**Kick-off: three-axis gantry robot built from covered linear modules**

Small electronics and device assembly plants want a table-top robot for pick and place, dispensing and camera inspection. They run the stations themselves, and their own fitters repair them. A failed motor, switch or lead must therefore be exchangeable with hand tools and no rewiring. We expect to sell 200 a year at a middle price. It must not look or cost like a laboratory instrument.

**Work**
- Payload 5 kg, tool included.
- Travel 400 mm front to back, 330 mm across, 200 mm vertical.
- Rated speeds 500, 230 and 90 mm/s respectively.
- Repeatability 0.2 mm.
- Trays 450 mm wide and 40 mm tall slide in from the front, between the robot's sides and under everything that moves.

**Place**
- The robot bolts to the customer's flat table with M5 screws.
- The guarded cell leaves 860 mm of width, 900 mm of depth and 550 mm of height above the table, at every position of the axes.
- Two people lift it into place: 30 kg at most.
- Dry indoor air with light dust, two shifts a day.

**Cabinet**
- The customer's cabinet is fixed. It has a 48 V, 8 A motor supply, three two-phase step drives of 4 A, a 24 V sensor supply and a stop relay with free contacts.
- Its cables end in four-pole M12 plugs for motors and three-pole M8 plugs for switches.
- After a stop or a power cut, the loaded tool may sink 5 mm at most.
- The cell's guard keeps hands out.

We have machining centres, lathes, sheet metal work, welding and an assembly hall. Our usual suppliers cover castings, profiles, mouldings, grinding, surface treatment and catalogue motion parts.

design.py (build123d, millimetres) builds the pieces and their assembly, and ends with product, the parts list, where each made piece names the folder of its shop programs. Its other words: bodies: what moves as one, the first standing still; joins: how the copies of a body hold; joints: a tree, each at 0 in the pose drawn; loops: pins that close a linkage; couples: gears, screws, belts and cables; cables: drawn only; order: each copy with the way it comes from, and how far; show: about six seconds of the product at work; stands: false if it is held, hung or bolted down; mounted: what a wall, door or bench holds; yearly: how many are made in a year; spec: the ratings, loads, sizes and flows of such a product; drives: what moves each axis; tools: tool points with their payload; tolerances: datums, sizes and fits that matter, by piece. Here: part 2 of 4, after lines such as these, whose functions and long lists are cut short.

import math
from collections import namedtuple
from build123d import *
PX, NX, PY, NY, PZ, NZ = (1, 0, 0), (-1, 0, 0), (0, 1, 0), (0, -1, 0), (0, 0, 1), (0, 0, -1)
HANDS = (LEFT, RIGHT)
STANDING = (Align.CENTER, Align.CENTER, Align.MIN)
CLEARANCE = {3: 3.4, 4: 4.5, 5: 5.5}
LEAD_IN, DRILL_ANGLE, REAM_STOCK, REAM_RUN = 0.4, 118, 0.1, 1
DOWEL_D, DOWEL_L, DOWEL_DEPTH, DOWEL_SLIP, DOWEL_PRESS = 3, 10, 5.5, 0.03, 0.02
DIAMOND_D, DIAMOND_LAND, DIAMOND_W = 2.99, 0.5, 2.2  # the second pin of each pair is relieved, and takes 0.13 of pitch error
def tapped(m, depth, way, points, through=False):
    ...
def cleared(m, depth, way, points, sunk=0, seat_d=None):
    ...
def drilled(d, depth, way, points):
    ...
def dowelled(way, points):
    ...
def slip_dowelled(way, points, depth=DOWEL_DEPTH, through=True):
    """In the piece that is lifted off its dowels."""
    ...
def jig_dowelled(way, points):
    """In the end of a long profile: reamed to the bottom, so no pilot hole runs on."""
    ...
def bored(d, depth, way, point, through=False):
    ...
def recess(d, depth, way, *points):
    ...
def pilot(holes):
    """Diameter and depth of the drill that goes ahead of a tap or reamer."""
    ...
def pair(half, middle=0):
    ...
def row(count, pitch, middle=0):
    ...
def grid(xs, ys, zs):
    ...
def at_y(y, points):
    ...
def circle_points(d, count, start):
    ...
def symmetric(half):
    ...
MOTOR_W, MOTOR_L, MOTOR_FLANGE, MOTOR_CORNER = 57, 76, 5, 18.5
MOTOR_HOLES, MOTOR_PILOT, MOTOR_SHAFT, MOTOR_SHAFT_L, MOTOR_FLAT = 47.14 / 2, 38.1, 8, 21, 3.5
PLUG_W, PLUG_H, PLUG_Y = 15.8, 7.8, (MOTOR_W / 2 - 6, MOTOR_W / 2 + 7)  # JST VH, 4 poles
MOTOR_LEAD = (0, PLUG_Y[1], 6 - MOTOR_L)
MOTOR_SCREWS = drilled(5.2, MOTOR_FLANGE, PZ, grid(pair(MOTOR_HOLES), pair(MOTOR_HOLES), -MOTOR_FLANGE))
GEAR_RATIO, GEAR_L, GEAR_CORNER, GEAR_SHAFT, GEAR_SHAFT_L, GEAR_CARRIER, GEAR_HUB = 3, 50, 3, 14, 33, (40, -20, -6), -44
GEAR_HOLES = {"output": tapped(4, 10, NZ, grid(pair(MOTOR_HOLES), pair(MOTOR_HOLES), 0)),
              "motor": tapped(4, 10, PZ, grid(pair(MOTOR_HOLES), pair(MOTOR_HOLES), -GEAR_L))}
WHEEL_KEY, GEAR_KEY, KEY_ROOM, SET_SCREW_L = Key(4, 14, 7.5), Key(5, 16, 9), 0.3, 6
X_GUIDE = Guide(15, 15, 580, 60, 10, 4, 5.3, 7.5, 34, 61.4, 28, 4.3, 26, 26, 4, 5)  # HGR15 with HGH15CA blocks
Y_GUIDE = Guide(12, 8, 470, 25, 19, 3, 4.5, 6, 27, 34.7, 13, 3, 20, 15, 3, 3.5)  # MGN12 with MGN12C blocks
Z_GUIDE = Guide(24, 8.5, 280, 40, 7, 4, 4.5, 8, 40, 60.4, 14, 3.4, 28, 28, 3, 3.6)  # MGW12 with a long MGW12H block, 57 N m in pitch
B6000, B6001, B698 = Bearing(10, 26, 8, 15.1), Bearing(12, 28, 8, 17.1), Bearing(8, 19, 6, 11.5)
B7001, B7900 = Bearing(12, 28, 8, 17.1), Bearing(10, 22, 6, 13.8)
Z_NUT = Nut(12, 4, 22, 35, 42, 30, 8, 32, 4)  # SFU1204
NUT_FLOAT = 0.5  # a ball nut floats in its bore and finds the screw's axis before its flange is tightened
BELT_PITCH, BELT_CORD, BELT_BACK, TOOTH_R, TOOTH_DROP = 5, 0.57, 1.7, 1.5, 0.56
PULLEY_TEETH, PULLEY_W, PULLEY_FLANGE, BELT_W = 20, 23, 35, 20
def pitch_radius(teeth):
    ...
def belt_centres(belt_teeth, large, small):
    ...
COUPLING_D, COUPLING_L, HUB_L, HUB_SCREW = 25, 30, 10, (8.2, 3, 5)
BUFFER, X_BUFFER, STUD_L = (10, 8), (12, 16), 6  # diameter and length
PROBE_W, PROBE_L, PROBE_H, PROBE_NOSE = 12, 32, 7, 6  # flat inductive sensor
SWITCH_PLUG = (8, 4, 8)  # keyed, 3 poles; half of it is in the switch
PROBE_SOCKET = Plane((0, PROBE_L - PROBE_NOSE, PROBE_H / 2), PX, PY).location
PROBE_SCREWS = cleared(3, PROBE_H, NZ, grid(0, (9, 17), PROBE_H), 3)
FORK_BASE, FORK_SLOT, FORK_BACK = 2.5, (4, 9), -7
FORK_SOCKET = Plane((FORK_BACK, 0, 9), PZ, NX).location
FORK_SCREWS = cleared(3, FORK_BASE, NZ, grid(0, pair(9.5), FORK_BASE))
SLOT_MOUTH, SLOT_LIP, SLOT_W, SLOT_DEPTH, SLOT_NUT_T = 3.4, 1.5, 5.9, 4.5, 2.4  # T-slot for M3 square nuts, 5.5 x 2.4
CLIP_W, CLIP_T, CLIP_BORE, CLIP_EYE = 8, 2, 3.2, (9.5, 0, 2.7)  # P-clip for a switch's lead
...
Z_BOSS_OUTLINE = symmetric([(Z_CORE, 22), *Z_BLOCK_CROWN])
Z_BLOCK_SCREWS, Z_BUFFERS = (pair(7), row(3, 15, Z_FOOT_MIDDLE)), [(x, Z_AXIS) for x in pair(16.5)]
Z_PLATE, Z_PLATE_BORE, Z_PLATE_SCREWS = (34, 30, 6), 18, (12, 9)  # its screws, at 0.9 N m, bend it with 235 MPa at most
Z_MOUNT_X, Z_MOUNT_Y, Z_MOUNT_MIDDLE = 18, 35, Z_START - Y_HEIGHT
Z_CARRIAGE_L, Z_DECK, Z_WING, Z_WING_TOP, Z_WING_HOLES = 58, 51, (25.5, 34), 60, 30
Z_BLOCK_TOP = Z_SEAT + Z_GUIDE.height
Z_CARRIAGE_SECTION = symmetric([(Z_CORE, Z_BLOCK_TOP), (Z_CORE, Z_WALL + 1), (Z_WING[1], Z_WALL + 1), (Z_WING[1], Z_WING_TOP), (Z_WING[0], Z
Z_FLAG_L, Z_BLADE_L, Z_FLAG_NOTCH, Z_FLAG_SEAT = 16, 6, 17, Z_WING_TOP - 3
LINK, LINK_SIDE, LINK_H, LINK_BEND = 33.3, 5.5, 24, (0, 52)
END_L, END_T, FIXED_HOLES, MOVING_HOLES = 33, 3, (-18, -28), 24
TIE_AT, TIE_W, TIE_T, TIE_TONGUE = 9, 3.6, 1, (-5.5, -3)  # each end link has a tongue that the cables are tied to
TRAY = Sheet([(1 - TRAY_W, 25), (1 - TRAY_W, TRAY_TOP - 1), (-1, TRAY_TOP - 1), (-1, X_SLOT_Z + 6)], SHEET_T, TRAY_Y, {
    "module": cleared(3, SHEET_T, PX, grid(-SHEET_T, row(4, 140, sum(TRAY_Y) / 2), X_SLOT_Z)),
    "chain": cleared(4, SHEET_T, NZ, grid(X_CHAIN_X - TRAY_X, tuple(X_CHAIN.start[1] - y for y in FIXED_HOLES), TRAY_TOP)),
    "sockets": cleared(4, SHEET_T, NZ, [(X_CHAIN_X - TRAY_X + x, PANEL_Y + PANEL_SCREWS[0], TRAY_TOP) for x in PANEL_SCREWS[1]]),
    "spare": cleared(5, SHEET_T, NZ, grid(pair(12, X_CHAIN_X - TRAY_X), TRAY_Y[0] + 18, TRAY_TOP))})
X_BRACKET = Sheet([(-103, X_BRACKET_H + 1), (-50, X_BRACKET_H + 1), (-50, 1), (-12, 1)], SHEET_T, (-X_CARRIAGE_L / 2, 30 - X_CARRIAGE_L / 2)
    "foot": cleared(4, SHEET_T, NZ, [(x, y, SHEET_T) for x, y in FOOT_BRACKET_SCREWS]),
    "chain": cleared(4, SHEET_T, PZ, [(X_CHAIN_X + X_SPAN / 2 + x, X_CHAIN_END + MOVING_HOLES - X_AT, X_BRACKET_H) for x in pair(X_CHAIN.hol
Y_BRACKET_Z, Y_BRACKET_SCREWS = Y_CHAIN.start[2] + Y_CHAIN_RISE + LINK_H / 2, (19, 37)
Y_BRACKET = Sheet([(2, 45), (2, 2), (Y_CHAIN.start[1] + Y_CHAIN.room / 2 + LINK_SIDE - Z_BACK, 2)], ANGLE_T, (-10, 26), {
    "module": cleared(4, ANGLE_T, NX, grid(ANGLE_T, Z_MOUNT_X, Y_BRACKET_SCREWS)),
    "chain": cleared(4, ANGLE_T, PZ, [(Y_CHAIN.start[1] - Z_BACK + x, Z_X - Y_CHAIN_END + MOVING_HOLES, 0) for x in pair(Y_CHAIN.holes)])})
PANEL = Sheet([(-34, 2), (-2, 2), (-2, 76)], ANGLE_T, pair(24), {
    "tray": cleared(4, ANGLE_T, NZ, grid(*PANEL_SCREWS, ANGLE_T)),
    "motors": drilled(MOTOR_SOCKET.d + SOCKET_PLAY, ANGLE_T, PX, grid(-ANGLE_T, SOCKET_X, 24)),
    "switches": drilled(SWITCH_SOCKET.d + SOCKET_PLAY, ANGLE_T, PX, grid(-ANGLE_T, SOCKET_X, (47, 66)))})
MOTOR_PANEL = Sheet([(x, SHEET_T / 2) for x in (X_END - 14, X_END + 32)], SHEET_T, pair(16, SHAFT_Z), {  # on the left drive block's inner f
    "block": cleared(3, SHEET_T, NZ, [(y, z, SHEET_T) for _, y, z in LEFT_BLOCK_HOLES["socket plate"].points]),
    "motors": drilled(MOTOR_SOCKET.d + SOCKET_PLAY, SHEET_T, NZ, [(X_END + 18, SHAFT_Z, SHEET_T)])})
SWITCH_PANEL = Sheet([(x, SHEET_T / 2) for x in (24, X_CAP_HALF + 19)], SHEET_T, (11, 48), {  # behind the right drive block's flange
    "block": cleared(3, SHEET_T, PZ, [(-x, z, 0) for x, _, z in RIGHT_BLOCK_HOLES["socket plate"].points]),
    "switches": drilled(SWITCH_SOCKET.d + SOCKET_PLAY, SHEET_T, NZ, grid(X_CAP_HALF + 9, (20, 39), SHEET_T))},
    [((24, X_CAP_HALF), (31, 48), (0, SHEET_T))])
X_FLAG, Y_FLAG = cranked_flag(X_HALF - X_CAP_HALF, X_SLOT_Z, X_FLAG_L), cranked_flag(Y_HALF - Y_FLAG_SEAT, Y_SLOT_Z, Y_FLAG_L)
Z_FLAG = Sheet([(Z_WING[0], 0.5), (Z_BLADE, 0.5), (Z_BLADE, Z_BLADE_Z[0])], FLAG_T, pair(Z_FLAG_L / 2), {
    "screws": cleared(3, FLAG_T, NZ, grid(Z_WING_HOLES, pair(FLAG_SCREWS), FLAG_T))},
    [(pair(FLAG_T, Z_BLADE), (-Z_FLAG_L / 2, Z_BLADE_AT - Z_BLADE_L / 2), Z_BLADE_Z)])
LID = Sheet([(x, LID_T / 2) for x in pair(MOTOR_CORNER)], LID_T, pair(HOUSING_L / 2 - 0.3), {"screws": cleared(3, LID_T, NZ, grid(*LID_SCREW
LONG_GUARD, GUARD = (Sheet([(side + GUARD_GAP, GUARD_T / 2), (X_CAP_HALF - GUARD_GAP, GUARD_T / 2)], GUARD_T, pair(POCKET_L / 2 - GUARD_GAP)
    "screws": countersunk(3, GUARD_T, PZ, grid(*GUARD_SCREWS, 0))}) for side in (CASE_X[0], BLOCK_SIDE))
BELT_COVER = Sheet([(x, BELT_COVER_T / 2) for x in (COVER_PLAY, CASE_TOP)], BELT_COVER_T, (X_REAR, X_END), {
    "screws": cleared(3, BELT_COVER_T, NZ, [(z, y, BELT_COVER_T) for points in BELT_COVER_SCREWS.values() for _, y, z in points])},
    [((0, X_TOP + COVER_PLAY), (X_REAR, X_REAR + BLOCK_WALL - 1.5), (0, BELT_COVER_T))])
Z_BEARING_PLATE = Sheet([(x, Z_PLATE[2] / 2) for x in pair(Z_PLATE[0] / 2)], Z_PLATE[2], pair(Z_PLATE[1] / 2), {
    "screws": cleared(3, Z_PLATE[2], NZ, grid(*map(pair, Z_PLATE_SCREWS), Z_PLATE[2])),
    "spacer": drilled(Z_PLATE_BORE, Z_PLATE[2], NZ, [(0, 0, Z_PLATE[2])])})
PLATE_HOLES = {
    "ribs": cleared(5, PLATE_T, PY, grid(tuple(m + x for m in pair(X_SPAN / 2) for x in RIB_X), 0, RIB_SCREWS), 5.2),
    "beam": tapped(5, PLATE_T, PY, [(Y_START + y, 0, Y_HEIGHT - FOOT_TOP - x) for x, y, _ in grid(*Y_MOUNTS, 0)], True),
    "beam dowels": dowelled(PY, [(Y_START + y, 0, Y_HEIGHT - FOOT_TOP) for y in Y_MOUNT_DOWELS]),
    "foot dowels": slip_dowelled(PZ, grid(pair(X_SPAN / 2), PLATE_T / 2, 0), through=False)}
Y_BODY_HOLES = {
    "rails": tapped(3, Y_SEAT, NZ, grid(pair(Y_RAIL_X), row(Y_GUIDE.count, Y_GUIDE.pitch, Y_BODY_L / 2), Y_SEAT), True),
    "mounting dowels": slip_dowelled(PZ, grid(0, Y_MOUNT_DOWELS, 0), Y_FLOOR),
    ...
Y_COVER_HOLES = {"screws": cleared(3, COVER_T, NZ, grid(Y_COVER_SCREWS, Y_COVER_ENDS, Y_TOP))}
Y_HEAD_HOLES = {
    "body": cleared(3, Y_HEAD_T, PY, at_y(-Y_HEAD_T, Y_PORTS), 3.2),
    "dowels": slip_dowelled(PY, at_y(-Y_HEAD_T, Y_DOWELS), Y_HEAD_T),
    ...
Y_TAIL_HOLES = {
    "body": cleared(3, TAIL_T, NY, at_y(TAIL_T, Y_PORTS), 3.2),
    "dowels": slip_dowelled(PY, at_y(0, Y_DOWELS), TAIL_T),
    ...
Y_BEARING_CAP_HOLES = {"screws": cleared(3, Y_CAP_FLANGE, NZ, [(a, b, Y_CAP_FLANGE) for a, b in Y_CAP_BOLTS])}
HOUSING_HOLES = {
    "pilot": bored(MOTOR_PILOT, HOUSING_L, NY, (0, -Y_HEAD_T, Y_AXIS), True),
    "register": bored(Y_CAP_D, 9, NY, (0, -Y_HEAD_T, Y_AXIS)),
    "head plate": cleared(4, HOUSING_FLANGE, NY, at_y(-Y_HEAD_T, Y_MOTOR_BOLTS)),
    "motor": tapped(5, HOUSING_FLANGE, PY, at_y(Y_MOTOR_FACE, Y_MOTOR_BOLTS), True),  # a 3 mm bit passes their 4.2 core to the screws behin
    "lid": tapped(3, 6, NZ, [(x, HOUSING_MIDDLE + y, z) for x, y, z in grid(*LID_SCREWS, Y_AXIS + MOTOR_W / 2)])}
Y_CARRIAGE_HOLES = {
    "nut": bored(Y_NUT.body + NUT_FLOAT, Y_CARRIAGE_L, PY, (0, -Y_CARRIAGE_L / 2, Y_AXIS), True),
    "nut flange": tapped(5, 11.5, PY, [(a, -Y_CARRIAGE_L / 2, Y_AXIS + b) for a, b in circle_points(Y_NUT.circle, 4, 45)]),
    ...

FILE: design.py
ADAPTER_HOLES = {
    "carriage": cleared(5, ADAPTER_T, NZ, grid(pair(Y_WING_HOLES), pair(ADAPTER_SCREWS), ADAPTER_T), 5.2),
    "carriage dowels": slip_dowelled(NZ, [(x, y, ADAPTER_T) for x, y in ADAPTER_DOWELS], ADAPTER_T),
    "module": tapped(4, ADAPTER_T, NZ, grid(pair(Z_MOUNT_Y), pair(Z_MOUNT_X), ADAPTER_T), True),
    "module dowels": dowelled(NZ, grid(0, pair(Z_MOUNT_X), ADAPTER_T))}
Z_BODY_HOLES = {
    "rail": tapped(4, Z_SEAT, NZ, grid(0, row(Z_GUIDE.count, Z_GUIDE.pitch, Z_RAIL_MIDDLE), Z_SEAT), True),
    "mounting": cleared(4, Z_FLOOR, NZ, grid(pair(Z_MOUNT_X), pair(Z_MOUNT_Y, Z_MOUNT_MIDDLE), Z_FLOOR), 4),
    "dowels": slip_dowelled(PZ, grid(pair(Z_MOUNT_X), Z_MOUNT_MIDDLE, 0), Z_FLOOR),
    "chain bracket": tapped(4, Z_FLOOR, PZ, [(Z_MOUNT_X, Z_START - Y_BRACKET_Z - z, 0) for z in Y_BRACKET_SCREWS], True),
    "bearing block dowel": slip_dowelled(PZ, [(0, Z_FOOT_MIDDLE, 0)], Z_SEAT),
    "bearing block": cleared(4, Z_SEAT, PZ, grid(*Z_BLOCK_SCREWS, 0), 4),
    "head end": tapped(3, 8.5, PY, at_y(0, Z_PORTS)),
    "head dowels": jig_dowelled(PY, at_y(0, Z_DOWELS)),
    "tail end": tapped(3, 8.5, NY, at_y(Z_BODY_L, Z_PORTS)),
    "tail dowels": jig_dowelled(NY, at_y(Z_BODY_L, Z_DOWELS))}
Z_COVER_HOLES = {"screws": cleared(3, COVER_T, NZ, grid(Z_COVER_SCREWS, Z_COVER_ENDS, Z_TOP))}
Z_HEAD_HOLES = {
    "body": cleared(3, Z_HEAD_T, PY, at_y(-Z_HEAD_T, Z_PORTS), 3.5),
    "dowels": slip_dowelled(PY, at_y(-Z_HEAD_T, Z_DOWELS), Z_HEAD_T),
    "pilot": bored(MOTOR_PILOT, Z_HEAD_T, PY, (0, -Z_HEAD_T, Z_AXIS), True),
    "motor": tapped(4, Z_HEAD_T, PY, grid(pair(MOTOR_HOLES), -Z_HEAD_T, pair(MOTOR_HOLES, Z_AXIS)), True)}
Z_BLOCK_HOLES = {
    "screw": drilled(Z_PLATE_BORE, Z_BLOCK_Y[1] - Z_BLOCK_Y[0], PY, [(0, Z_BLOCK_Y[0], Z_AXIS)]),
    "bearings": bored(B7900.outside, Z_SHOULDER - Z_BLOCK_Y[0], PY, (0, Z_BLOCK_Y[0], Z_AXIS)),
    "plate": tapped(3, 6.5, PY, grid(pair(Z_PLATE_SCREWS[0]), Z_BLOCK_Y[0], pair(Z_PLATE_SCREWS[1], Z_AXIS))),
    "buffer": tapped(4, 7.5, NY, at_y(Z_BLOCK_Y[1], Z_BUFFERS)),
    "body": tapped(4, 8.2, PZ, grid(*Z_BLOCK_SCREWS, Z_SEAT)),
    "dowel": dowelled(PZ, [(0, Z_FOOT_MIDDLE, Z_SEAT)]),
    "cover": tapped(3, 5.5, NZ, grid(Z_COVER_SCREWS, Z_COVER_ENDS[0], Z_TOP - COVER_T))}
Z_TAIL_HOLES = {
    "body": cleared(3, TAIL_T, NY, at_y(TAIL_T, Z_PORTS), 3.2),
    "dowels": slip_dowelled(PY, at_y(0, Z_DOWELS), TAIL_T),
    "screw end": recess(16, Z_TAIL_BOSS, PY, (0, -Z_TAIL_BOSS, Z_AXIS)),
    "bearing": bored(B698.outside, B698.width + 1, PY, (0, -Z_TAIL_BOSS, Z_AXIS)),
    "buffer": tapped(4, 7.5, PY, at_y(-Z_TAIL_BOSS, Z_BUFFERS)),
    "cover": tapped(3, 5.5, NZ, grid(Z_COVER_SCREWS, Z_COVER_ENDS[1] - Z_BODY_L, Z_TOP - COVER_T))}
Z_CARRIAGE_HOLES = {
    "nut": bored(Z_NUT.body + NUT_FLOAT, Z_CARRIAGE_L, PY, (0, -Z_CARRIAGE_L / 2, Z_AXIS), True),
    "nut flange": tapped(4, 9.2, PY, [(a, -Z_CARRIAGE_L / 2, Z_AXIS + b) for a, b in circle_points(Z_NUT.circle, 4, 45)]),
    "block": cleared(3, Z_DECK - Z_BLOCK_TOP, NZ, grid(pair(Z_GUIDE.holes_x / 2), pair(Z_GUIDE.holes_y / 2), Z_DECK), 3),
    "tool": tapped(4, 8, NZ, grid(pair(Z_WING_HOLES), pair(12.5) + pair(22.5), Z_WING_TOP)),
    "tool dowel": dowelled(NZ, [(-Z_WING_HOLES, 0, Z_WING_TOP)]),
    "flag": tapped(3, 6.5, NZ, grid(Z_WING_HOLES, pair(FLAG_SCREWS), Z_FLAG_SEAT))}


# ---------------------------------------------------------------- features that many pieces share
def on(point, way=PZ, x_dir=None):
    """A place at point whose z runs along way."""
    return Plane(origin=point, x_dir=x_dir, z_dir=way).location


def across(y):
    """The sketch plane (x, z) at y; it extrudes toward -y."""
    return Plane.XZ.offset(-y)


def down(holes, depth=0):
    return [on(Vector(p) + Vector(holes.way) * depth, holes.way) for p in holes.points]


def drill(*patterns):
    """Cuts hole patterns into the piece being built, with their counterbores, pilot holes and lead-ins."""
    for holes in patterns:
        r = holes.d / 2
        with Locations(*down(holes)):
            Cylinder(r, holes.depth, align=STANDING, mode=Mode.SUBTRACT)
            if holes.sunk:
                Cylinder(holes.seat_d / 2, holes.sunk, align=STANDING, mode=Mode.SUBTRACT)
            if holes.kind == "sink":
                Cone(holes.seat_d / 2, 0, holes.seat_d / 2, align=STANDING, mode=Mode.SUBTRACT)
            if holes.kind in ("ream", "jig ream", "bore"):
                Cone(r + LEAD_IN, r - LEAD_IN, 2 * LEAD_IN, align=STANDING, mode=Mode.SUBTRACT)
        if holes.kind in ("tap", "ream", "jig ream") and not holes.through:
            d, depth = pilot(holes)
            with Locations(*down(holes)):
                Cylinder(d / 2, depth, align=STANDING, mode=Mode.SUBTRACT)
            with Locations(*down(holes, depth)):
                Cone(d / 2, 0, d / 2 / math.tan(math.radians(DRILL_ANGLE / 2)), align=STANDING, mode=Mode.SUBTRACT)


def slab(xs, ys, zs, mode=Mode.ADD):
    with Locations((sum(xs) / 2, sum(ys) / 2, sum(zs) / 2)):
        Box(*(abs(b - a) for a, b in (xs, ys, zs)), mode=mode)


def disc(d, z0, z1, mode=Mode.ADD):
    with Locations((0, 0, z0)):
        Cylinder(d / 2, z1 - z0, align=STANDING, mode=mode)


def turned(profile):
    """A solid about z through the (radius, z) points of profile."""
    with BuildPart() as piece:
        with BuildSketch(Plane.XZ):
            Polygon((0, profile[0][1]), *profile, (0, profile[-1][1]), align=None)
        revolve(axis=Axis.Z)
    return piece.part


def ring(bore, outside, length):
    with BuildPart() as piece:
        with BuildSketch():
            Circle(outside / 2)
            Circle(bore / 2, mode=Mode.SUBTRACT)
        extrude(amount=length)
    return piece.part


def necked(outline, neck=2, radius=CAP_NECK_R):
    """A symmetric outline whose two inside corners are rounded."""
    x, z = outline[neck]
    with BuildSketch() as sketch:
        Polygon(*outline, align=None)
        fillet([v for v in sketch.vertices() if math.dist((abs(v.X), v.Y), (x, z)) < 0.01], radius)
    return sketch.sketch


def mirrored(left):
    with BuildPart() as piece:
        add(left)
        mirror(about=Plane.YZ, mode=Mode.REPLACE)
    return piece.part


def cover(section, y0, y1, holes):
    with BuildPart() as piece:
        with BuildSketch(across(y1 - COVER_PLAY)):
            Polygon(*section, align=None)
        extrude(amount=y1 - y0 - 2 * COVER_PLAY)
        drill(*holes.values())
    return piece.part


def bent(sheet):
    """Sheet metal with square bends along y."""
    points = [Vector(p) for p in sheet.line]
    runs = [(b - a).normalized() for a, b in zip(points, points[1:])]
    sides = [Vector(-r.Y, r.X) * sheet.t / 2 for r in runs]
    shifts = [sides[0], *[a + b for a, b in zip(sides, sides[1:])], sides[-1]]
    with BuildPart() as piece:
        with BuildSketch(across(sheet.span[1])) as section:
            Polygon(*[p + s for p, s in zip(points, shifts)], *[p - s for p, s in zip(points, shifts)][::-1], align=None)
            for k in range(1, len(points) - 1):
                inward = shifts[k] * runs[k - 1].cross(runs[k]).Z
                fillet(section.vertices().sort_by_distance(points[k] + inward)[0], sheet.t)
                fillet(section.vertices().sort_by_distance(points[k] - inward)[0], 2 * sheet.t)
        extrude(amount=sheet.span[1] - sheet.span[0])
        for notch in sheet.notches:
            slab(*notch, Mode.SUBTRACT)
        drill(*sheet.holes.values())
    return piece.part


def cap_profile(d, flange, seat, spigot):
    """A bearing cap: a flange above z = 0, and below it a spigot that slips into the bearing's seat."""
    r, rim = seat / 2 - 0.02, d / 2 - 0.02
    return [(r - LEAD_IN, -spigot), (r, LEAD_IN - spigot), (r, 0), (rim, 0), (rim, flange)]


X_CAP_PROFILE = cap_profile(X_CAP_D, X_CAP_FLANGE, B6001.outside, X_CAP_SPIGOT)
Y_CAP_PROFILE = cap_profile(Y_CAP_D, Y_CAP_FLANGE, B7001.outside, Y_CAP_SPIGOT)


# ---------------------------------------------------------------- made pieces: X modules
def make_x_body():
    with BuildPart() as piece:
        with BuildSketch(across(X_BODY_L / 2)):
            Polygon(*X_SECTION, align=None)
        extrude(amount=X_BODY_L)
        slab((X_RAIL_X - X_GUIDE.w / 2, X_PAD[1]), pair(X_BODY_L / 2), (X_SEAT, X_SEAT + SEAT_STOCK), Mode.SUBTRACT)
        with BuildSketch(), Locations(*grid(pair(TABLE_SLOT_X), NUT_WAYS, 0)):
            RectangleRounded(*NUT_WAY)
        extrude(amount=TABLE_SLOT[1], mode=Mode.SUBTRACT)
        drill(*X_BODY_HOLES.values())
    return piece.part


def make_x_cover():
    return cover(X_COVER_SECTION, *pair(X_BODY_L / 2), X_COVER_HOLES)


def make_front_cap_left():
    with BuildPart() as piece:
        extrude(across(X_CAP_T) * necked(X_CAP_OUTLINE, 3), X_CAP_T)
        drill(*X_CAP_HOLES.values())
    return piece.part


def make_front_cap_right():
    return mirrored(make_front_cap_left())


def make_cover_bar():
    with BuildPart() as piece:
        with BuildSketch(across(BAR_T)):
            Polygon(*BAR_OUTLINE, align=None)
        extrude(amount=BAR_T)
        drill(*BAR_HOLES.values())
    return piece.part


def make_buffer_stop():
    with BuildPart() as piece:
        with BuildSketch(Plane.YZ) as side:
            Polygon(*STOP_OUTLINE, align=None)
            fillet(side.vertices().sort_by_distance((-STOP_POST, STOP_FOOT))[0], CAP_NECK_R)
        extrude(amount=STOP_T / 2, both=True)
        drill(*STOP_HOLES.values())
    return piece.part


def make_idler_yoke():
    """Its sole runs on the body's ledge, and the step beside it along the rail's pad."""
    with BuildPart() as piece:
        slab(pair(YOKE_W / 2), (YOKE_BACK, YOKE_NOSE), (YOKE_STEP, YOKE_Z[1]))
        slab(pair(YOKE_SOLE), (YOKE_BACK, YOKE_NOSE), (YOKE_Z[0], YOKE_STEP))
        with BuildSketch(Plane.XY.offset(YOKE_Z[0])):
            RectangleRounded(YOKE_GAP, -2 * (YOKE_BACK + YOKE_WEB), YOKE_R)
        extrude(amount=YOKE_Z[1] - YOKE_Z[0], mode=Mode.SUBTRACT)
        drill(*YOKE_HOLES.values())
    return piece.part


def make_idler_axle():
    d, z, width = CLIP_GROOVE
    with BuildPart() as piece:
        add(turned(AXLE_PROFILE))
        with Locations((0, 0, z)):
            add(ring(d, AXLE_HEAD[0], width), mode=Mode.SUBTRACT)
    return piece.part


def make_idler_spacer():
    return ring(*IDLER_SPACER)


def drive_block(side, holes):
    """The rear end of an X module: a flange with a tongue for the cover, and the pulley's housing, which opens downward to its guard."""
    with BuildPart() as piece:
        with BuildSketch(across(X_END)):
            Polygon(*BLOCK_OUTLINE, align=None)
        extrude(amount=X_BLOCK_L)
        slab((-X_CAP_HALF, side), (X_REAR + BLOCK_FLANGE, X_END), (0, X_TOP), Mode.SUBTRACT)
        slab(pair(TONGUE_HALF), (X_REAR - BAR_T, X_REAR), TONGUE_Z)
        with BuildSketch(), Locations((BELT_X, SHAFT_Y)):
            RectangleRounded(POCKET_X[1] - POCKET_X[0], POCKET_L, POCKET_R)
        extrude(amount=POCKET_H, mode=Mode.SUBTRACT)
        slab(pair(X_CAP_HALF), pair(POCKET_L / 2, SHAFT_Y), (0, GUARD_T), Mode.SUBTRACT)
        with BuildSketch(across(SHAFT_Y)), Locations((BELT_X, SHAFT_Z)):
            RectangleRounded(*BELT_WINDOW, WINDOW_R)
        extrude(amount=X_BLOCK_L / 2, mode=Mode.SUBTRACT)
        drill(*BLOCK_HOLES.values(), *holes.values())
    return piece.part


def make_drive_block_left():
    """Beside the pulley's housing it has a channel for the reduction wheel, open to the belt cover."""
    with BuildPart() as piece:
        add(drive_block(CASE_X[0], LEFT_BLOCK_HOLES))
        slab((CASE_X[0], BLOCK_SIDE), pair(POCKET_L / 2, SHAFT_Y), (0, X_TOP), Mode.SUBTRACT)
    return piece.part


def make_drive_block_right():
    return mirrored(drive_block(BLOCK_SIDE, RIGHT_BLOCK_HOLES))


def make_long_bottom_guard():
    return bent(LONG_GUARD)


def make_bottom_guard():
    return bent(GUARD)


def make_x_bearing_cap():
    with BuildPart() as piece:
        add(turned(X_CAP_PROFILE))
        Hole(X_CAP_BORE / 2)
        drill(*X_BEARING_CAP_HOLES.values())
    return piece.part


def key_shape(key, z, mode=Mode.ADD):
    """A key on the +x side of a shaft along z, or its seat."""
    with BuildSketch(Plane.YZ.offset(key.top - key.w)) as sketch, Locations((0, z)):
        SlotOverall(key.length, key.w, rotation=90)
    extrude(sketch.sketch, key.w, mode=mode)


def pulley_shaft(profile):
    with BuildPart() as piece:
        add(turned(profile))
        slab((SHAFT_FLAT, SHAFT_D), pair(SHAFT_D), SHAFT_FLAT_X, Mode.SUBTRACT)
    return piece.part


def make_drive_shaft():
    with BuildPart() as piece:
        add(pulley_shaft(DRIVE_SHAFT_PROFILE))
        key_shape(WHEEL_KEY, WHEEL_X, Mode.SUBTRACT)
    return piece.part


def make_driven_shaft():
    return pulley_shaft(DRIVEN_SHAFT_PROFILE)


def make_cross_shaft():
    return turned([*[(r, -z) for r, z in reversed(CROSS_END)], *CROSS_END])


def make_reduction_case():
    """Its room opens outward to the belt cover; the motor pulley comes in through a window in its inner wall."""
    with BuildPart() as piece:
        slab(CASE_X, (X_REAR, X_END), (X_TOP, CASE_TOP))
        slab((CASE_X[1], X_MOTOR_FACE), pair(LUG_W / 2, SHAFT_Y), (CASE_TOP - LUG_H, CASE_TOP))
        with BuildSketch(Plane.YZ.offset(CASE_X[0])), Locations((SHAFT_Y, X_TOP)):
            RectangleRounded(POCKET_L, 2 * (CASE_TOP - CASE_ROOF - X_TOP), POCKET_R)
        extrude(amount=BLOCK_SIDE - CASE_X[0], mode=Mode.SUBTRACT)
        with BuildSketch(Plane.YZ.offset(BLOCK_SIDE)), Locations((SHAFT_Y, X_MOTOR_Z)):
            SlotCenterToCenter(2 * SLIDE_PLAY, PINION_WINDOW, rotation=90)
        extrude(amount=CASE_X[1] - BLOCK_SIDE, mode=Mode.SUBTRACT)
        drill(*CASE_HOLES.values())
    return piece.part


def make_belt_cover():
    return bent(BELT_COVER)


def make_x_motor_plate():
    with BuildPart() as piece:
        slab((CASE_X[1], X_MOTOR_FACE), (X_REAR, X_END), SLIDE_Z)
        with BuildSketch(Plane.YZ.offset(CASE_X[1])), Locations((SHAFT_Y, CASE_TOP)):
            RectangleRounded(NOTCH_W, 2 * (CASE_TOP - NOTCH_Z), CAP_NECK_R)
        extrude(amount=SLIDE_T, mode=Mode.SUBTRACT)
        with BuildSketch(Plane.YZ.offset(CASE_X[1])), Locations(*grid(*SLIDE_LOCKS, 0)):
            SlotCenterToCenter(2 * SLIDE_PLAY, CLEARANCE[5], rotation=90)
        extrude(amount=SLIDE_T, mode=Mode.SUBTRACT)
        drill(*SLIDE_HOLES.values())
    return piece.part


def carriage(section, length, holes):
    """A deck that passes under the cover, with a wing that reaches out on each side of it."""
    with BuildPart() as piece:
        with BuildSketch(across(length / 2)):
            Polygon(*section, align=None)
        extrude(amount=length)
        drill(*holes.values())
    return piece.part


def x_carriage(holes):
    """A keel in its middle takes the belt clamp, and a window at each end lets in the belt and its pad."""
    with BuildPart() as piece:
        add(carriage(X_CARRIAGE_SECTION, X_CARRIAGE_L, holes))
        for end in HANDS:
            slab(X_KEEL_X, (end * X_KEEL_L / 2, end * X_CARRIAGE_L / 2), (X_KEEL, X_BLOCK_TOP), Mode.SUBTRACT)
        with BuildSketch(Plane.XY.offset(X_KEEL)), Locations(*grid(BELT_X, pair(X_CARRIAGE_L / 2), 0)):
            RectangleRounded(*PAD_WINDOW, WINDOW_R)
        extrude(amount=X_DECK - X_KEEL, mode=Mode.SUBTRACT)
    return piece.part


def make_x_carriage_left():
    return x_carriage(X_CARRIAGE_HOLES)


def make_x_carriage_right():
    return mirrored(x_carriage(RIGHT_CARRIAGE_HOLES))


def make_belt_pad():
    with BuildPart() as piece:
        Box(CLAMP_W, PAD_L, PAD_H, align=STANDING)
        Box(CHANNEL_W, PAD_L, PAD_CHANNEL, align=STANDING, mode=Mode.SUBTRACT)
        drill(*PAD_HOLES.values())
    return piece.part


def make_belt_clamp():
    with BuildPart() as piece:
        slab(pair(CLAMP_W / 2), pair(CLAMP_L / 2), (-CLAMP_T, 0))
        for y in PAD_AT:
            slab(pair(BELT_W / 2), pair(PAD_L / 2, y), (0, CLAMP_CREST))
        with BuildSketch(Plane.YZ), Locations(*[(y, CLAMP_CREST) for y in CLAMP_GROOVES]):
            RectangleRounded(GROOVE_W, 2 * GROOVE_DEPTH, GROOVE_R)
        extrude(amount=BELT_W / 2, both=True, mode=Mode.SUBTRACT)
        drill(*CLAMP_HOLES.values())
    return piece.part


# ---------------------------------------------------------------- made pieces: gantry
def make_foot():
    with BuildPart() as piece:
        Box(2 * X_CAP_HALF, X_CARRIAGE_L, PLATE_T, align=STANDING)
        with BuildSketch():
            for y, length in FOOT_POCKETS:
                with Locations((0, y)):
                    RectangleRounded(FOOT_POCKET_W, length, POCKET_R)
        extrude(amount=PLATE_POCKET_DEPTH, mode=Mode.SUBTRACT)
        drill(*FOOT_HOLES.values())
    return piece.part


RIB_HOLES = {"back plate": tapped(5, 10.5, PY, grid(0, 0, RIB_SCREWS)), "foot": tapped(5, 10.5, PZ, grid(0, RIB_FOOT_SCREWS, 0))}


def make_rib():
    with BuildPart() as piece:
        with BuildSketch(Plane.YZ):
            Polygon(*RIB_OUTLINE, align=None)
        extrude(amount=PLATE_T / 2, both=True)
        drill(*RIB_HOLES.values())
    return piece.part

def make_back_plate():
    with BuildPart() as piece:
        with BuildSketch(across(PLATE_T)):
            Polygon(*PLATE_OUTLINE, align=None)
        extrude(amount=PLATE_T)
        with BuildSketch(across(PLATE_T)):
            for x, width in PLATE_POCKETS:
                with Locations((x, PLATE_H / 2)):
                    RectangleRounded(width, PLATE_POCKET_H, POCKET_R)
        extrude(amount=PLATE_POCKET_DEPTH, mode=Mode.SUBTRACT)
        drill(*PLATE_HOLES.values())
    return piece.part


# ---------------------------------------------------------------- made pieces: Y module
def make_y_body():
    with BuildPart() as piece:
        with BuildSketch(across(Y_BODY_L)):
            Polygon(*Y_SECTION, align=None)
        extrude(amount=Y_BODY_L)
        for side in HANDS:
            slab((side * (Y_RAIL_X - Y_GUIDE.w / 2), side * (Y_PAD[1] + 1)), (0, Y_BODY_L), (Y_SEAT, Y_SEAT + SEAT_STOCK), Mode.SUBTRACT)
        drill(*Y_BODY_HOLES.values())
    return piece.part


def make_y_cover():
    return cover(Y_COVER_SECTION, 0, Y_BODY_L, Y_COVER_HOLES)


def make_y_head_plate():
    with BuildPart() as piece:
        extrude(across(0) * necked(Y_CAP_OUTLINE), Y_HEAD_T)
        with BuildSketch(across(Y_HEAD_BOSS)):
            Polygon(*Y_BOSS_OUTLINE, align=None)
        extrude(amount=Y_HEAD_BOSS)
        drill(*Y_HEAD_HOLES.values())
    return piece.part


def make_y_tail_plate():
    with BuildPart() as piece:
        extrude(across(TAIL_T) * necked(Y_CAP_OUTLINE), TAIL_T)
        with BuildSketch(across(0)):
            Polygon(*Y_BOSS_OUTLINE, align=None)
        extrude(amount=Y_TAIL_BOSS)
        drill(*Y_TAIL_HOLES.values())
    return piece.part


def make_y_bearing_cap():
    with BuildPart() as piece:
        add(turned(Y_CAP_PROFILE))
        Hole(Y_CAP_BORE / 2)
        drill(*Y_BEARING_CAP_HOLES.values())
    return piece.part


def make_y_screw_spacer():
    return ring(*Y_SPACER)


def make_y_motor_housing():
    """A square lantern: its corners are cut away between the flanges for the screw heads."""
    notch = MOTOR_W / 2 - MOTOR_CORNER
    with BuildPart() as piece:
        slab(pair(MOTOR_W / 2), (Y_MOTOR_FACE, -Y_HEAD_T), pair(MOTOR_W / 2, Y_AXIS))
        with BuildSketch(Plane.YZ.offset(-MOTOR_W / 2), Plane.YZ.offset(MOTOR_CORNER)), Locations(*grid(HOUSING_MIDDLE, pair(MOTOR_W / 2, Y_AXIS), 0)):
            RectangleRounded(HOUSING_L - 2 * HOUSING_FLANGE, 2 * HOUSING_NOTCH, CORNER_R)
        extrude(amount=notch, mode=Mode.SUBTRACT)
        with BuildSketch(Plane.XY.offset(Y_AXIS)), Locations((0, Y_COUPLING)):
            RectangleRounded(*HOUSING_WINDOW, WINDOW_R)
        extrude(amount=MOTOR_W / 2, mode=Mode.SUBTRACT)
        drill(*HOUSING_HOLES.values())
    return piece.part


def make_coupling_lid():
    return bent(LID)


def make_y_carriage():
    with BuildPart() as piece:
        add(carriage(Y_CARRIAGE_SECTION, Y_CARRIAGE_L, Y_CARRIAGE_HOLES))
        with BuildSketch(Plane.XY.offset(Y_WALL)), Locations((Y_FLAG_SEAT + Y_FLAG_RECESS[0] / 2, 0)):
            RectangleRounded(*Y_FLAG_RECESS)
        extrude(amount=FLAG_TOP + 1 - Y_WALL, mode=Mode.SUBTRACT)
    return piece.part


def make_adapter():
    with BuildPart() as piece:
        Box(2 * Y_WING[1], Y_CARRIAGE_L, ADAPTER_T, align=STANDING)
        drill(*ADAPTER_HOLES.values())
    return piece.part


# ---------------------------------------------------------------- made pieces: Z module
def make_z_body():
    with BuildPart() as piece:
        with BuildSketch(across(Z_BODY_L)):
            Polygon(*Z_SECTION, align=None)
        extrude(amount=Z_BODY_L)
        slab(pair(Z_GROOVE / 2), (0, Z_BODY_L), (Z_SEAT, Z_FLOOR), Mode.SUBTRACT)
        drill(*Z_BODY_HOLES.values())
    return piece.part


def make_z_cover():
    return cover(Z_COVER_SECTION, 0, Z_BODY_L, Z_COVER_HOLES)


def make_z_motor_plate():
    with BuildPart() as piece:
        slab(pair(Z_HALF), (-Z_HEAD_T, 0), (0, Z_HEAD_H))
        drill(*Z_HEAD_HOLES.values())
    return piece.part


def make_z_bearing_block():
    with BuildPart() as piece:
        extrude(across(Z_BLOCK_Y[1]) * necked(Z_BLOCK_OUTLINE, 1, Z_NECK_R), Z_BLOCK_Y[1] - Z_BLOCK_Y[0])
        slab(pair(Z_GUIDE.w / 2), Z_FOOT_Y, (Z_SEAT, Z_FOOT_TOP))
        drill(*Z_BLOCK_HOLES.values())
    return piece.part


def make_z_bearing_plate():
    return bent(Z_BEARING_PLATE)


def make_z_screw_spacer():
    return ring(*Z_SPACER)


def make_z_tail_plate():
    with BuildPart() as piece:
        extrude(across(TAIL_T) * necked(Z_CAP_OUTLINE), TAIL_T)
        with BuildSketch(across(0)):
            Polygon(*Z_BOSS_OUTLINE, align=None)
        extrude(amount=Z_TAIL_BOSS)
        drill(*Z_TAIL_HOLES.values())
    return piece.part


def make_z_carriage():
    with BuildPart() as piece:
        add(carriage(Z_CARRIAGE_SECTION, Z_CARRIAGE_L, Z_CARRIAGE_HOLES))
        slab(Z_WING, pair(Z_FLAG_NOTCH / 2), (Z_FLAG_SEAT, Z_WING_TOP), Mode.SUBTRACT)
    return piece.part


# ---------------------------------------------------------------- made pieces: sheet metal
def make_chain_tray():
    return bent(TRAY)


def make_x_chain_bracket():
    return bent(X_BRACKET)


def make_y_chain_bracket():
    return bent(Y_BRACKET)


def make_socket_bracket():
    return bent(PANEL)


def make_motor_socket_plate():
    return bent(MOTOR_PANEL)


def make_switch_socket_plate():
    return bent(SWITCH_PANEL)


def make_x_flag():
    return bent(X_FLAG)


def make_y_flag():
    return bent(Y_FLAG)


def make_z_flag():
    return bent(Z_FLAG)


# ---------------------------------------------------------------- bought pieces
def hexagon(flats, z0, z1, mode=Mode.ADD):
    with BuildSketch(Plane.XY.offset(z0)) as sketch:
        RegularPolygon(flats / 2, 6, major_radius=False)
    extrude(sketch.sketch, z1 - z0, mode=mode)


def shank(m, length):
    return [(0.38 * m, -length), (m / 2, 0.12 * m - length), (m / 2, 0)]


def make_cap_screw(m, length):
    head, key = {3: (5.5, 2.5), 4: (7, 3), 5: (8.5, 4)}[m]
    with BuildPart() as piece:
        add(turned([*shank(m, length), (head / 2, 0), (head / 2, 0.9 * m), (0.45 * head, m)]))
        hexagon(key, 0.45 * m, m, Mode.SUBTRACT)
    return piece.part


def make_button_screw(m, length):
    with BuildPart() as piece:
        with BuildSketch(Plane.XZ):
            with BuildLine():
                Polyline((0.39 * m, 0.55 * m), (0, 0.55 * m), (0, -length), *shank(m, length), (0.95 * m, 0), (0.95 * m, 0.08 * m))
                ThreePointArc((0.95 * m, 0.08 * m), (0.7 * m, 0.37 * m), (0.39 * m, 0.55 * m))
            make_face()
        revolve(axis=Axis.Z)
        hexagon({3: 2, 4: 2.5}[m], 0.22 * m, m, Mode.SUBTRACT)
    return piece.part


def make_countersunk_screw(length):
    with BuildPart() as piece:
        add(turned([*shank(3, length)[:-1], (1.5, -1.86), (3.36, 0)]))
        hexagon(2, -1.1, 0, Mode.SUBTRACT)
    return piece.part


def make_pan_screw(length):
    with BuildPart() as piece:
        add(turned([*shank(3, length), (2.8, 0), (2.8, 2.4)]))
        fillet(piece.edges().sort_by(Axis.Z)[-1], 1.2)
        slab(pair(1.5), pair(0.35), (0.9, 2.4), Mode.SUBTRACT)
        slab(pair(0.35), pair(1.5), (0.9, 2.4), Mode.SUBTRACT)
    return piece.part


def make_set_screw(length):
    with BuildPart() as piece:
        add(turned(shank(4, length)))
        hexagon(2, -1.9, 0, Mode.SUBTRACT)
    return piece.part


def make_nut(m, flats, height):
    with BuildPart() as piece:
        hexagon(flats, 0, height)
        add(turned([(flats / 2, 0), (0.58 * flats, 0.06 * flats), (0.58 * flats, height - 0.06 * flats), (flats / 2, height)]), mode=Mode.INTERSECT)
        Hole(m / 2)
    return piece.part


def make_slot_nut():
    with BuildPart() as piece:
        Box(5.5, 5.5, SLOT_NUT_T, align=STANDING)
        Hole(1.5)
    return piece.part


def make_dowel():
    r = DOWEL_D / 2
    return turned([(r - 0.3, 0), (r, 0.3), (r, DOWEL_L - 0.3), (r - 0.3, DOWEL_L)])


def make_diamond_pin():
    """A ground dowel whose free half bears only on two lands, across x."""
    with BuildSketch() as head:
        Polygon(*symmetric([(DIAMOND_LAND / 2, -DOWEL_D / 2), (DIAMOND_W / 2, 0), (DIAMOND_LAND / 2, DOWEL_D / 2)]), align=None)
        Circle(DIAMOND_D / 2, mode=Mode.INTERSECT)
    with BuildPart() as piece:
        add(make_dowel())
        with BuildSketch(Plane.XY.offset(DOWEL_L / 2)):
            Circle(DOWEL_D)
            add(head.sketch, mode=Mode.SUBTRACT)
        extrude(amount=DOWEL_L / 2, mode=Mode.SUBTRACT)
    return piece.part


def make_wheel_key():
    with BuildPart() as piece:
        key_shape(WHEEL_KEY, 0)
    return piece.part


def make_clip(groove, outside, thickness, mouth):
    with BuildPart() as piece:
        add(ring(groove, outside, thickness))
        slab((0, outside), pair(mouth / 2), (0, thickness), Mode.SUBTRACT)
    return piece.part


def make_inner_ring(bearing):
    return ring(bearing.bore, bearing.split, bearing.width)


def make_outer_ring(bearing):
    return ring(bearing.split + 0.1, bearing.outside, bearing.width)  # with the balls and seals


def plug_body(play=0, mode=Mode.ADD):
    """A motor's plug with its key, or the socket for it."""
    slab(pair(PLUG_W / 2 + play), PLUG_Y, pair(PLUG_H / 2 + play, MOTOR_LEAD[2]), mode)
    slab((0, PLUG_W / 2 + 1 + play), PLUG_Y, pair(1 + play, MOTOR_LEAD[2]), mode)


def make_motor_plug():
    with BuildPart() as piece:
        plug_body()  # without its latch and contacts
    return piece.part


def make_motor():
    """The case: its face at z = 0, its corners fluted for the screws, seams at both end bells, the socket on +y."""
    with BuildPart() as piece:
        with BuildSketch():
            RectangleRounded(MOTOR_W, MOTOR_W, 4)
        extrude(amount=-MOTOR_L)
        with BuildSketch(Plane.XY.offset(-MOTOR_FLANGE)), GridLocations(2 * MOTOR_CORNER + 20, 2 * MOTOR_CORNER + 20, 2, 2):
            RectangleRounded(20, 20, 5)
        extrude(amount=-MOTOR_L, mode=Mode.SUBTRACT)
        chamfer([e for e in piece.edges().filter_by(Axis.Z) if e.length > MOTOR_FLANGE + 1 and max(abs(e.center().X), abs(e.center().Y)) > MOTOR_W / 2 - 0.1], 1.5)
        with BuildSketch(Plane.XY.offset(-10), Plane.XY.offset(12 - MOTOR_L)):
            Rectangle(MOTOR_W + 1, MOTOR_W + 1)
            Rectangle(MOTOR_W - 0.6, MOTOR_W - 0.6, mode=Mode.SUBTRACT)
        extrude(amount=0.4, mode=Mode.SUBTRACT)
        slab(pair(PLUG_W / 2 + 2.5), (MOTOR_W / 2, MOTOR_W / 2 + 2), pair(PLUG_H / 2 + 1.5, MOTOR_LEAD[2]))
        plug_body(0.1, Mode.SUBTRACT)
        disc(MOTOR_PILOT - 0.04, 0, 1.6)
        disc(36.4, -63.5, -12.5, Mode.SUBTRACT)
        disc(MOTOR_SHAFT + 0.06, -MOTOR_L, 2, Mode.SUBTRACT)
        drill(MOTOR_SCREWS)
    return piece.part


def make_rotor():
    with BuildPart() as piece:
        disc(MOTOR_SHAFT, 2 - MOTOR_L, MOTOR_SHAFT_L)
        chamfer(piece.edges().sort_by(Axis.Z)[-1], LEAD_IN)
        disc(36, -63.4, -12.6)
        slab((MOTOR_FLAT, MOTOR_SHAFT), pair(MOTOR_SHAFT), (MOTOR_SHAFT_L - 15, MOTOR_SHAFT_L), Mode.SUBTRACT)
    return piece.part


def make_gearbox():
    """The case: its output face at z = 0, the motor's seat behind, and a hole to the input hub's clamp screw."""
    d, z0, z1 = GEAR_CARRIER
    with BuildPart() as piece:
        slab(pair(MOTOR_W / 2), pair(MOTOR_W / 2), (-GEAR_L, 0))
        chamfer(piece.edges().filter_by(Axis.Z), GEAR_CORNER)
        disc(MOTOR_PILOT - 0.04, 0, 2)
        Hole(GEAR_SHAFT / 2 + 0.03)
        disc(d + 0.06, z0 - 0.1, z1 + 0.1, Mode.SUBTRACT)
        disc(COUPLING_D + 4, -GEAR_L, GEAR_HUB + HUB_L + 0.5, Mode.SUBTRACT)
        disc(MOTOR_PILOT, -GEAR_L, 2.5 - GEAR_L, Mode.SUBTRACT)
        drill(*GEAR_HOLES.values(), drilled(7, MOTOR_W / 2, NY, [(HUB_SCREW[0], MOTOR_W / 2, GEAR_HUB + HUB_SCREW[2])]))
    return piece.part


def make_gearbox_output():
    with BuildPart() as piece:
        disc(GEAR_SHAFT, GEAR_CARRIER[2], GEAR_SHAFT_L)
        chamfer(piece.edges().sort_by(Axis.Z)[-1], LEAD_IN)
        disc(*GEAR_CARRIER)
        key_shape(GEAR_KEY, X_MOTOR_FACE - WHEEL_X)
    return piece.part


def make_gearbox_input():
    with BuildPart() as piece:
        add(clamp_hub(MOTOR_SHAFT))
        with Locations((0, 0, HUB_L)):
            add(ring(MOTOR_SHAFT + 0.5, GEAR_SHAFT, GEAR_CARRIER[1] - 0.5 - GEAR_HUB - HUB_L))  # the sun, without teeth or planets
    return piece.part


def rail_section(guide, play=0):
    w, race, deep = guide.w / 2 + play, 0.65 * guide.h, 0.12 * guide.h
    return symmetric([(w, 0), (w, race - 1.5 * deep), (w - deep, race - deep / 2), (w - deep, race + deep / 2), (w, race + 1.5 * deep), (w, guide.h + play)])


def rail_holes(guide):
    return cleared(guide.screw, guide.h, NZ, grid(0, row(guide.count, guide.pitch), guide.h), guide.sunk, guide.seat_d)


def block_holes(guide):
    return tapped(guide.block_screw, guide.thread, NZ, grid(pair(guide.holes_x / 2), pair(guide.holes_y / 2), guide.height), True)


def make_rail(guide):
    with BuildPart() as piece:
        with BuildSketch(across(guide.length / 2)):
            Polygon(*rail_section(guide), align=None)
        extrude(amount=guide.length)
        drill(rail_holes(guide))
    return piece.part


def make_block(guide, nipple=False):
    with BuildPart() as piece:
        slab(pair(guide.block_w / 2), pair(0.32 * guide.block_l), (guide.skirt, guide.height))
        slab(pair(guide.block_w / 2 - 0.5), pair(guide.block_l / 2), (guide.skirt, guide.height - 0.5))
        with BuildSketch(across(guide.block_l / 2)):
            Polygon(*rail_section(guide, 0.03), align=None)
        extrude(amount=guide.block_l, mode=Mode.SUBTRACT)
        if nipple:
            with Locations(on((0, -guide.block_l / 2, GREASE_Z - X_SEAT), NY)):
                add(turned([(3, 0), (3, 2), (1.5, 2), (1.5, 3), (2.2, 4), (1.5, 5.3)]))
        drill(block_holes(guide))
    return piece.part


# A ball screw's machined ends, as y in its module: coupling seat, lock nut thread, fixed journal, floating journal with its circlip.
Ends = namedtuple("Ends", "seat_d start thread shoulder fixed far floating groove_d clip_t")
Y_ENDS = Ends(10, Y_COUPLING + 4, (-26, -14), Y_SHOULDER, B7001, Y_FAR, B6000, 9.6, 1)
Z_ENDS = Ends(8, Z_COUPLING + 4, (29.3, 37), Z_SHOULDER, B7900, Z_FAR, B698, 7.6, 0.8)


def make_ball_screw(nut, ends):
    clip = ends.far + ends.floating.width
    with BuildPart() as piece:
        disc(ends.seat_d, ends.start, ends.thread[0])
        disc(ends.fixed.bore, ends.thread[0], ends.shoulder)
        disc(nut.screw, ends.shoulder, ends.far)  # without its ball track
        disc(ends.floating.bore, ends.far, clip + 3)
        chamfer([piece.edges().sort_by(Axis.Z)[k] for k in (0, -1)], 0.5)
        with Locations((0, 0, clip)):
            add(ring(ends.groove_d, nut.screw, ends.clip_t + 0.1), mode=Mode.SUBTRACT)
    return piece.part


def nut_holes(nut):
    return cleared(nut.bolt, nut.flange_t, PZ, [(a, b, -nut.flange_t) for a, b in circle_points(nut.circle, 4, 45)])


def make_ball_nut(nut):
    with BuildPart() as piece:
        with BuildSketch():
            Circle(nut.flange / 2)
            Rectangle(nut.flange, nut.flats, mode=Mode.INTERSECT)
        extrude(amount=-nut.flange_t)
        disc(nut.body - 0.04, 0, nut.length - nut.flange_t)
        Hole(nut.screw / 2 + 0.05)
        drill(nut_holes(nut), cleared(nut.bolt, nut.flange_t, NZ, grid(pair(nut.circle / 2), 0, 0)))
    return piece.part


def jaws(turn):
    """The two jaws of a coupling hub."""
    with BuildSketch() as sketch:
        for angle in (turn, turn + 180):
            Polygon((0, 0), *circle_points(2 * COUPLING_D, 6, angle - 30)[:2], align=None)
        Circle(COUPLING_D / 2, mode=Mode.INTERSECT)
        Circle(7, mode=Mode.SUBTRACT)
    return sketch.sketch


HUB_THREAD = tapped(3, 10, NY, [(HUB_SCREW[0], -0.5, HUB_SCREW[2])], True)


def clamp_hub(bore):
    x, seat, z = HUB_SCREW
    with BuildPart() as piece:
        add(ring(bore, COUPLING_D, HUB_L))
        slab((0, COUPLING_D), pair(0.5), (0, HUB_L), Mode.SUBTRACT)
        drill(cleared(3, COUPLING_D / 2, NY, [(x, COUPLING_D / 2, z)], COUPLING_D / 2 - seat), HUB_THREAD)
    return piece.part


def make_coupling_hub(bore):
    with BuildPart() as piece:
        add(clamp_hub(bore))
        extrude(Plane.XY.offset(HUB_L) * jaws(45), COUPLING_L - 2 * HUB_L - 0.5)
    return piece.part


def make_coupling_spider():
    with BuildPart() as piece:
        with BuildSketch():
            Circle(COUPLING_D / 2 - 0.2)
            Circle(5.3, mode=Mode.SUBTRACT)
            add([jaws(45), jaws(135)], mode=Mode.SUBTRACT)
        extrude(amount=COUPLING_L / 2 - HUB_L, both=True)
    return piece.part


def pulley_thread(teeth, key=None):
    """The set screw's hole, down to the keyway or to the drive shaft's flat."""
    r = pitch_radius(teeth)
    return tapped(4, r - (key.top + KEY_ROOM if key else SHAFT_D / 2 - 0.6), NX, [(r, 0, 0)], True)


def make_pulley(teeth, width, bore, flange=0, idler=False, key=None):
    tip = pitch_radius(teeth) - BELT_CORD
    with BuildPart() as piece:
        with BuildSketch():
            Circle(tip)
            with PolarLocations(tip - TOOTH_DROP, teeth):
                Circle(TOOTH_R + 0.15, mode=Mode.SUBTRACT)
        extrude(amount=width / 2, both=True)
        if flange:
            disc(flange, -width / 2, 1 - width / 2)
            disc(flange, width / 2 - 1, width / 2)
        Hole(bore / 2)
        if key:
            slab((0, key.top + KEY_ROOM), pair(key.w / 2), pair(width / 2), Mode.SUBTRACT)
        if idler:
            disc(IDLER_SEAT, IDLER_BEARINGS, width, Mode.SUBTRACT)
            disc(IDLER_SEAT, -width, -IDLER_BEARINGS, Mode.SUBTRACT)
        else:
            drill(pulley_thread(teeth, key))
    return piece.part


def make_belt(teeth, large, small, width):
    """A toothed belt round a pulley at the origin and a second one on -x."""
    r1, r2, centres = pitch_radius(large), pitch_radius(small), belt_centres(teeth, large, small)
    wrap, run = math.pi / 2 + math.asin((r1 - r2) / centres), math.sqrt(centres ** 2 - (r1 - r2) ** 2)
    spots = []
    for s in (k * BELT_PITCH for k in range(teeth // 2 + 1)):
        straight = min(max(s - r1 * wrap, 0), run)
        angle = min(s / r1, wrap) + max(s - r1 * wrap - run, 0) / r2
        r = r1 + (r2 - r1) * straight / run - BELT_CORD - TOOTH_DROP
        spots.append((r * math.cos(angle) - centres * straight / run, r * math.sin(angle)))
    with BuildPart() as piece:
        with BuildSketch():
            for rise, mode in ((BELT_BACK - BELT_CORD, Mode.ADD), (-BELT_CORD, Mode.SUBTRACT)):
                a, b = (r1 + rise) * math.cos(wrap), (r1 + rise) * math.sin(wrap)
                c, d = (r2 + rise) * math.cos(wrap) - centres, (r2 + rise) * math.sin(wrap)
                with BuildLine():
                    ThreePointArc((a, -b), (r1 + rise, 0), (a, b))
                    Line((a, b), (c, d))
                    ThreePointArc((c, d), (-centres - r2 - rise, 0), (c, -d))
                    Line((c, -d), (a, -b))
                make_face(mode=mode)
            with Locations(*spots, *[(x, -y) for x, y in spots[1:-1]]):
                Circle(TOOTH_R)
        extrude(amount=width / 2, both=True)
    return piece.part


def make_buffer(d, length):
    return turned([(2, -STUD_L), (2, 0), (d / 2, 0), (d / 2, length - 1), (d / 2 - 0.5, length)])


def make_switch_plug(play=0):
    """With its key, without its latch and contacts"""
    w, h, length = SWITCH_PLUG
    with BuildPart() as piece:
        Box(w + 2 * play, h + 2 * play, length)
        slab((0, w / 2 + 0.6 + play), pair(0.6 + play), pair(length / 2))
    return piece.part


def make_cable_clip():
    with BuildPart() as piece:
        slab((-CLIP_W / 2, CLIP_EYE[0]), pair(CLIP_W / 2), (0, CLIP_T))
        with Locations(on(CLIP_EYE, PY)):
            Cylinder(CLIP_BORE / 2 + CLIP_T / 2, CLIP_W)
            Cylinder(CLIP_BORE / 2, CLIP_W, mode=Mode.SUBTRACT)
        drill(CLIP_SCREW)
    return piece.part


def make_inductive_sensor():
    with BuildPart() as piece:
        slab(pair(PROBE_W / 2), (-PROBE_NOSE, PROBE_L - PROBE_NOSE), (0, PROBE_H))
        fillet(piece.edges().filter_by(Axis.Z), 1)
        disc(9, PROBE_H - 0.2, PROBE_H, Mode.SUBTRACT)
        add(PROBE_SOCKET * make_switch_plug(0.1), mode=Mode.SUBTRACT)
        drill(PROBE_SCREWS)
    return piece.part


def make_photo_sensor():
    with BuildPart() as piece:
        with BuildSketch():
            RectangleRounded(14, 26, 2)
        extrude(amount=FORK_BASE)
        slab((FORK_BACK, 11), pair(3.5), (0, 15.5))
        slab((2, 11), pair(3.5), FORK_SLOT, Mode.SUBTRACT)
        slab((11, 12), pair(2), (FORK_SLOT[1] + 0.3, 13.5))  # its lamp
        add(FORK_SOCKET * make_switch_plug(0.1), mode=Mode.SUBTRACT)
        drill(FORK_SCREWS)
    return piece.part


def make_socket(socket):
    """A round keyed panel socket: its collar and moulded back above z = 0, its thread and pins below."""
    d = socket.d
    with BuildPart() as piece:
        add(turned([(d / 2, -SOCKET_NOSE), (d / 2, 0), (socket.flats / 2, 0), (socket.flats / 2, 3), (d / 2, 3), (d / 2, 12), (socket.lead / 2 + 1, SOCKET_BACK)]))
        disc(0.75 * d, -SOCKET_NOSE, 6 - SOCKET_NOSE, Mode.SUBTRACT)
        slab((0.32 * d, 0.42 * d), pair(0.05 * d), (-SOCKET_NOSE, 6 - SOCKET_NOSE))
        with Locations((0, 0, 1 - SOCKET_NOSE)), PolarLocations(0.22 * d, socket.pins, 180 / socket.pins):
            Cylinder(0.5, 6, align=STANDING)
    return piece.part


def cheeks(room, y, way, outer):
    """The two side plates round a chain's pin at y: outer ones have the eye, inner ones the pin."""
    r, middle, side = LINK_H / 2, (room + LINK_SIDE) / 2, room / 2 + LINK_SIDE
    x0, x1 = (middle + 0.1, side) if outer else (room / 2, middle - 0.1)
    with BuildSketch() as plate:
        Polygon((y, -r), (y + way * (LINK - 4.5), -r), (y + way * (LINK - 4.5), 0), (y + way * (LINK - 9.5), 0), (y + way * (LINK - 9.5), r), (y, r), align=None)
        with Locations((y + way * LINK, 0)):
            Circle(r + 0.3, mode=Mode.SUBTRACT)
        with Locations((y, 0)):
            Circle(r)
            if outer:
                Circle(4.2, mode=Mode.SUBTRACT)
    for x in (x0, -x1):
        extrude(Plane.YZ.offset(x) * plate.sketch, x1 - x0)
    if not outer:
        with Locations(on((x1, y, 0), PX), on((-x1, y, 0), NX)):
            Cylinder(4, side - x1 - 0.3, align=STANDING)


def webs(room, ys):
    for side in HANDS:
        slab((side * (room / 2 - 0.3), side * (room / 2 + LINK_SIDE)), ys, pair(LINK_H / 2))


def end_screws(chain, way):
    """The holes in a chain's moving end (way 1) or fixed end (way -1)."""
    spots = (pair(chain.holes), MOVING_HOLES) if way > 0 else (0, FIXED_HOLES)
    return cleared(4, END_T, NZ, grid(*spots, END_T - LINK_H / 2))


def make_chain_link(chain):
    """From its eyes at the origin to its pins on +y; closed outside the bend (-z), with a cross bar inside."""
    r, inside = LINK_H / 2, pair(chain.room / 2 - 0.2)
    with BuildPart() as piece:
        webs(chain.room, (r + 0.5, LINK - r - 0.5))
        slab(inside, (0.4, LINK - 0.4), (-r, 2 - r))
        slab(inside, (10, LINK - 10), (r - 3, r))
        cheeks(chain.room, 0, 1, True)
        cheeks(chain.room, LINK, -1, False)
    return piece.part

def make_chain_end(chain, way):
    r = LINK_H / 2
    with BuildPart() as piece:
        webs(chain.room, (way * (r + 0.5), way * END_L))
        slab(pair(chain.room / 2), (way * (r + 0.5), way * END_L), (-r, END_T - r))
        cheeks(chain.room, 0, way, way > 0)
        with BuildSketch(Plane.YZ):
            Polygon((way * 4, r), (way * END_L, r), (way * END_L, -3), align=None)
        extrude(amount=chain.room, both=True, mode=Mode.SUBTRACT)
        slab(pair(chain.room / 2 - 1.3), (way * (TIE_AT - TIE_W), way * (r + 2)), TIE_TONGUE)
        slab(pair(chain.room / 2), (way * (r + 0.5), way * (r + 2)), (-r, TIE_TONGUE[1]))
        drill(end_screws(chain, way))
    return piece.part
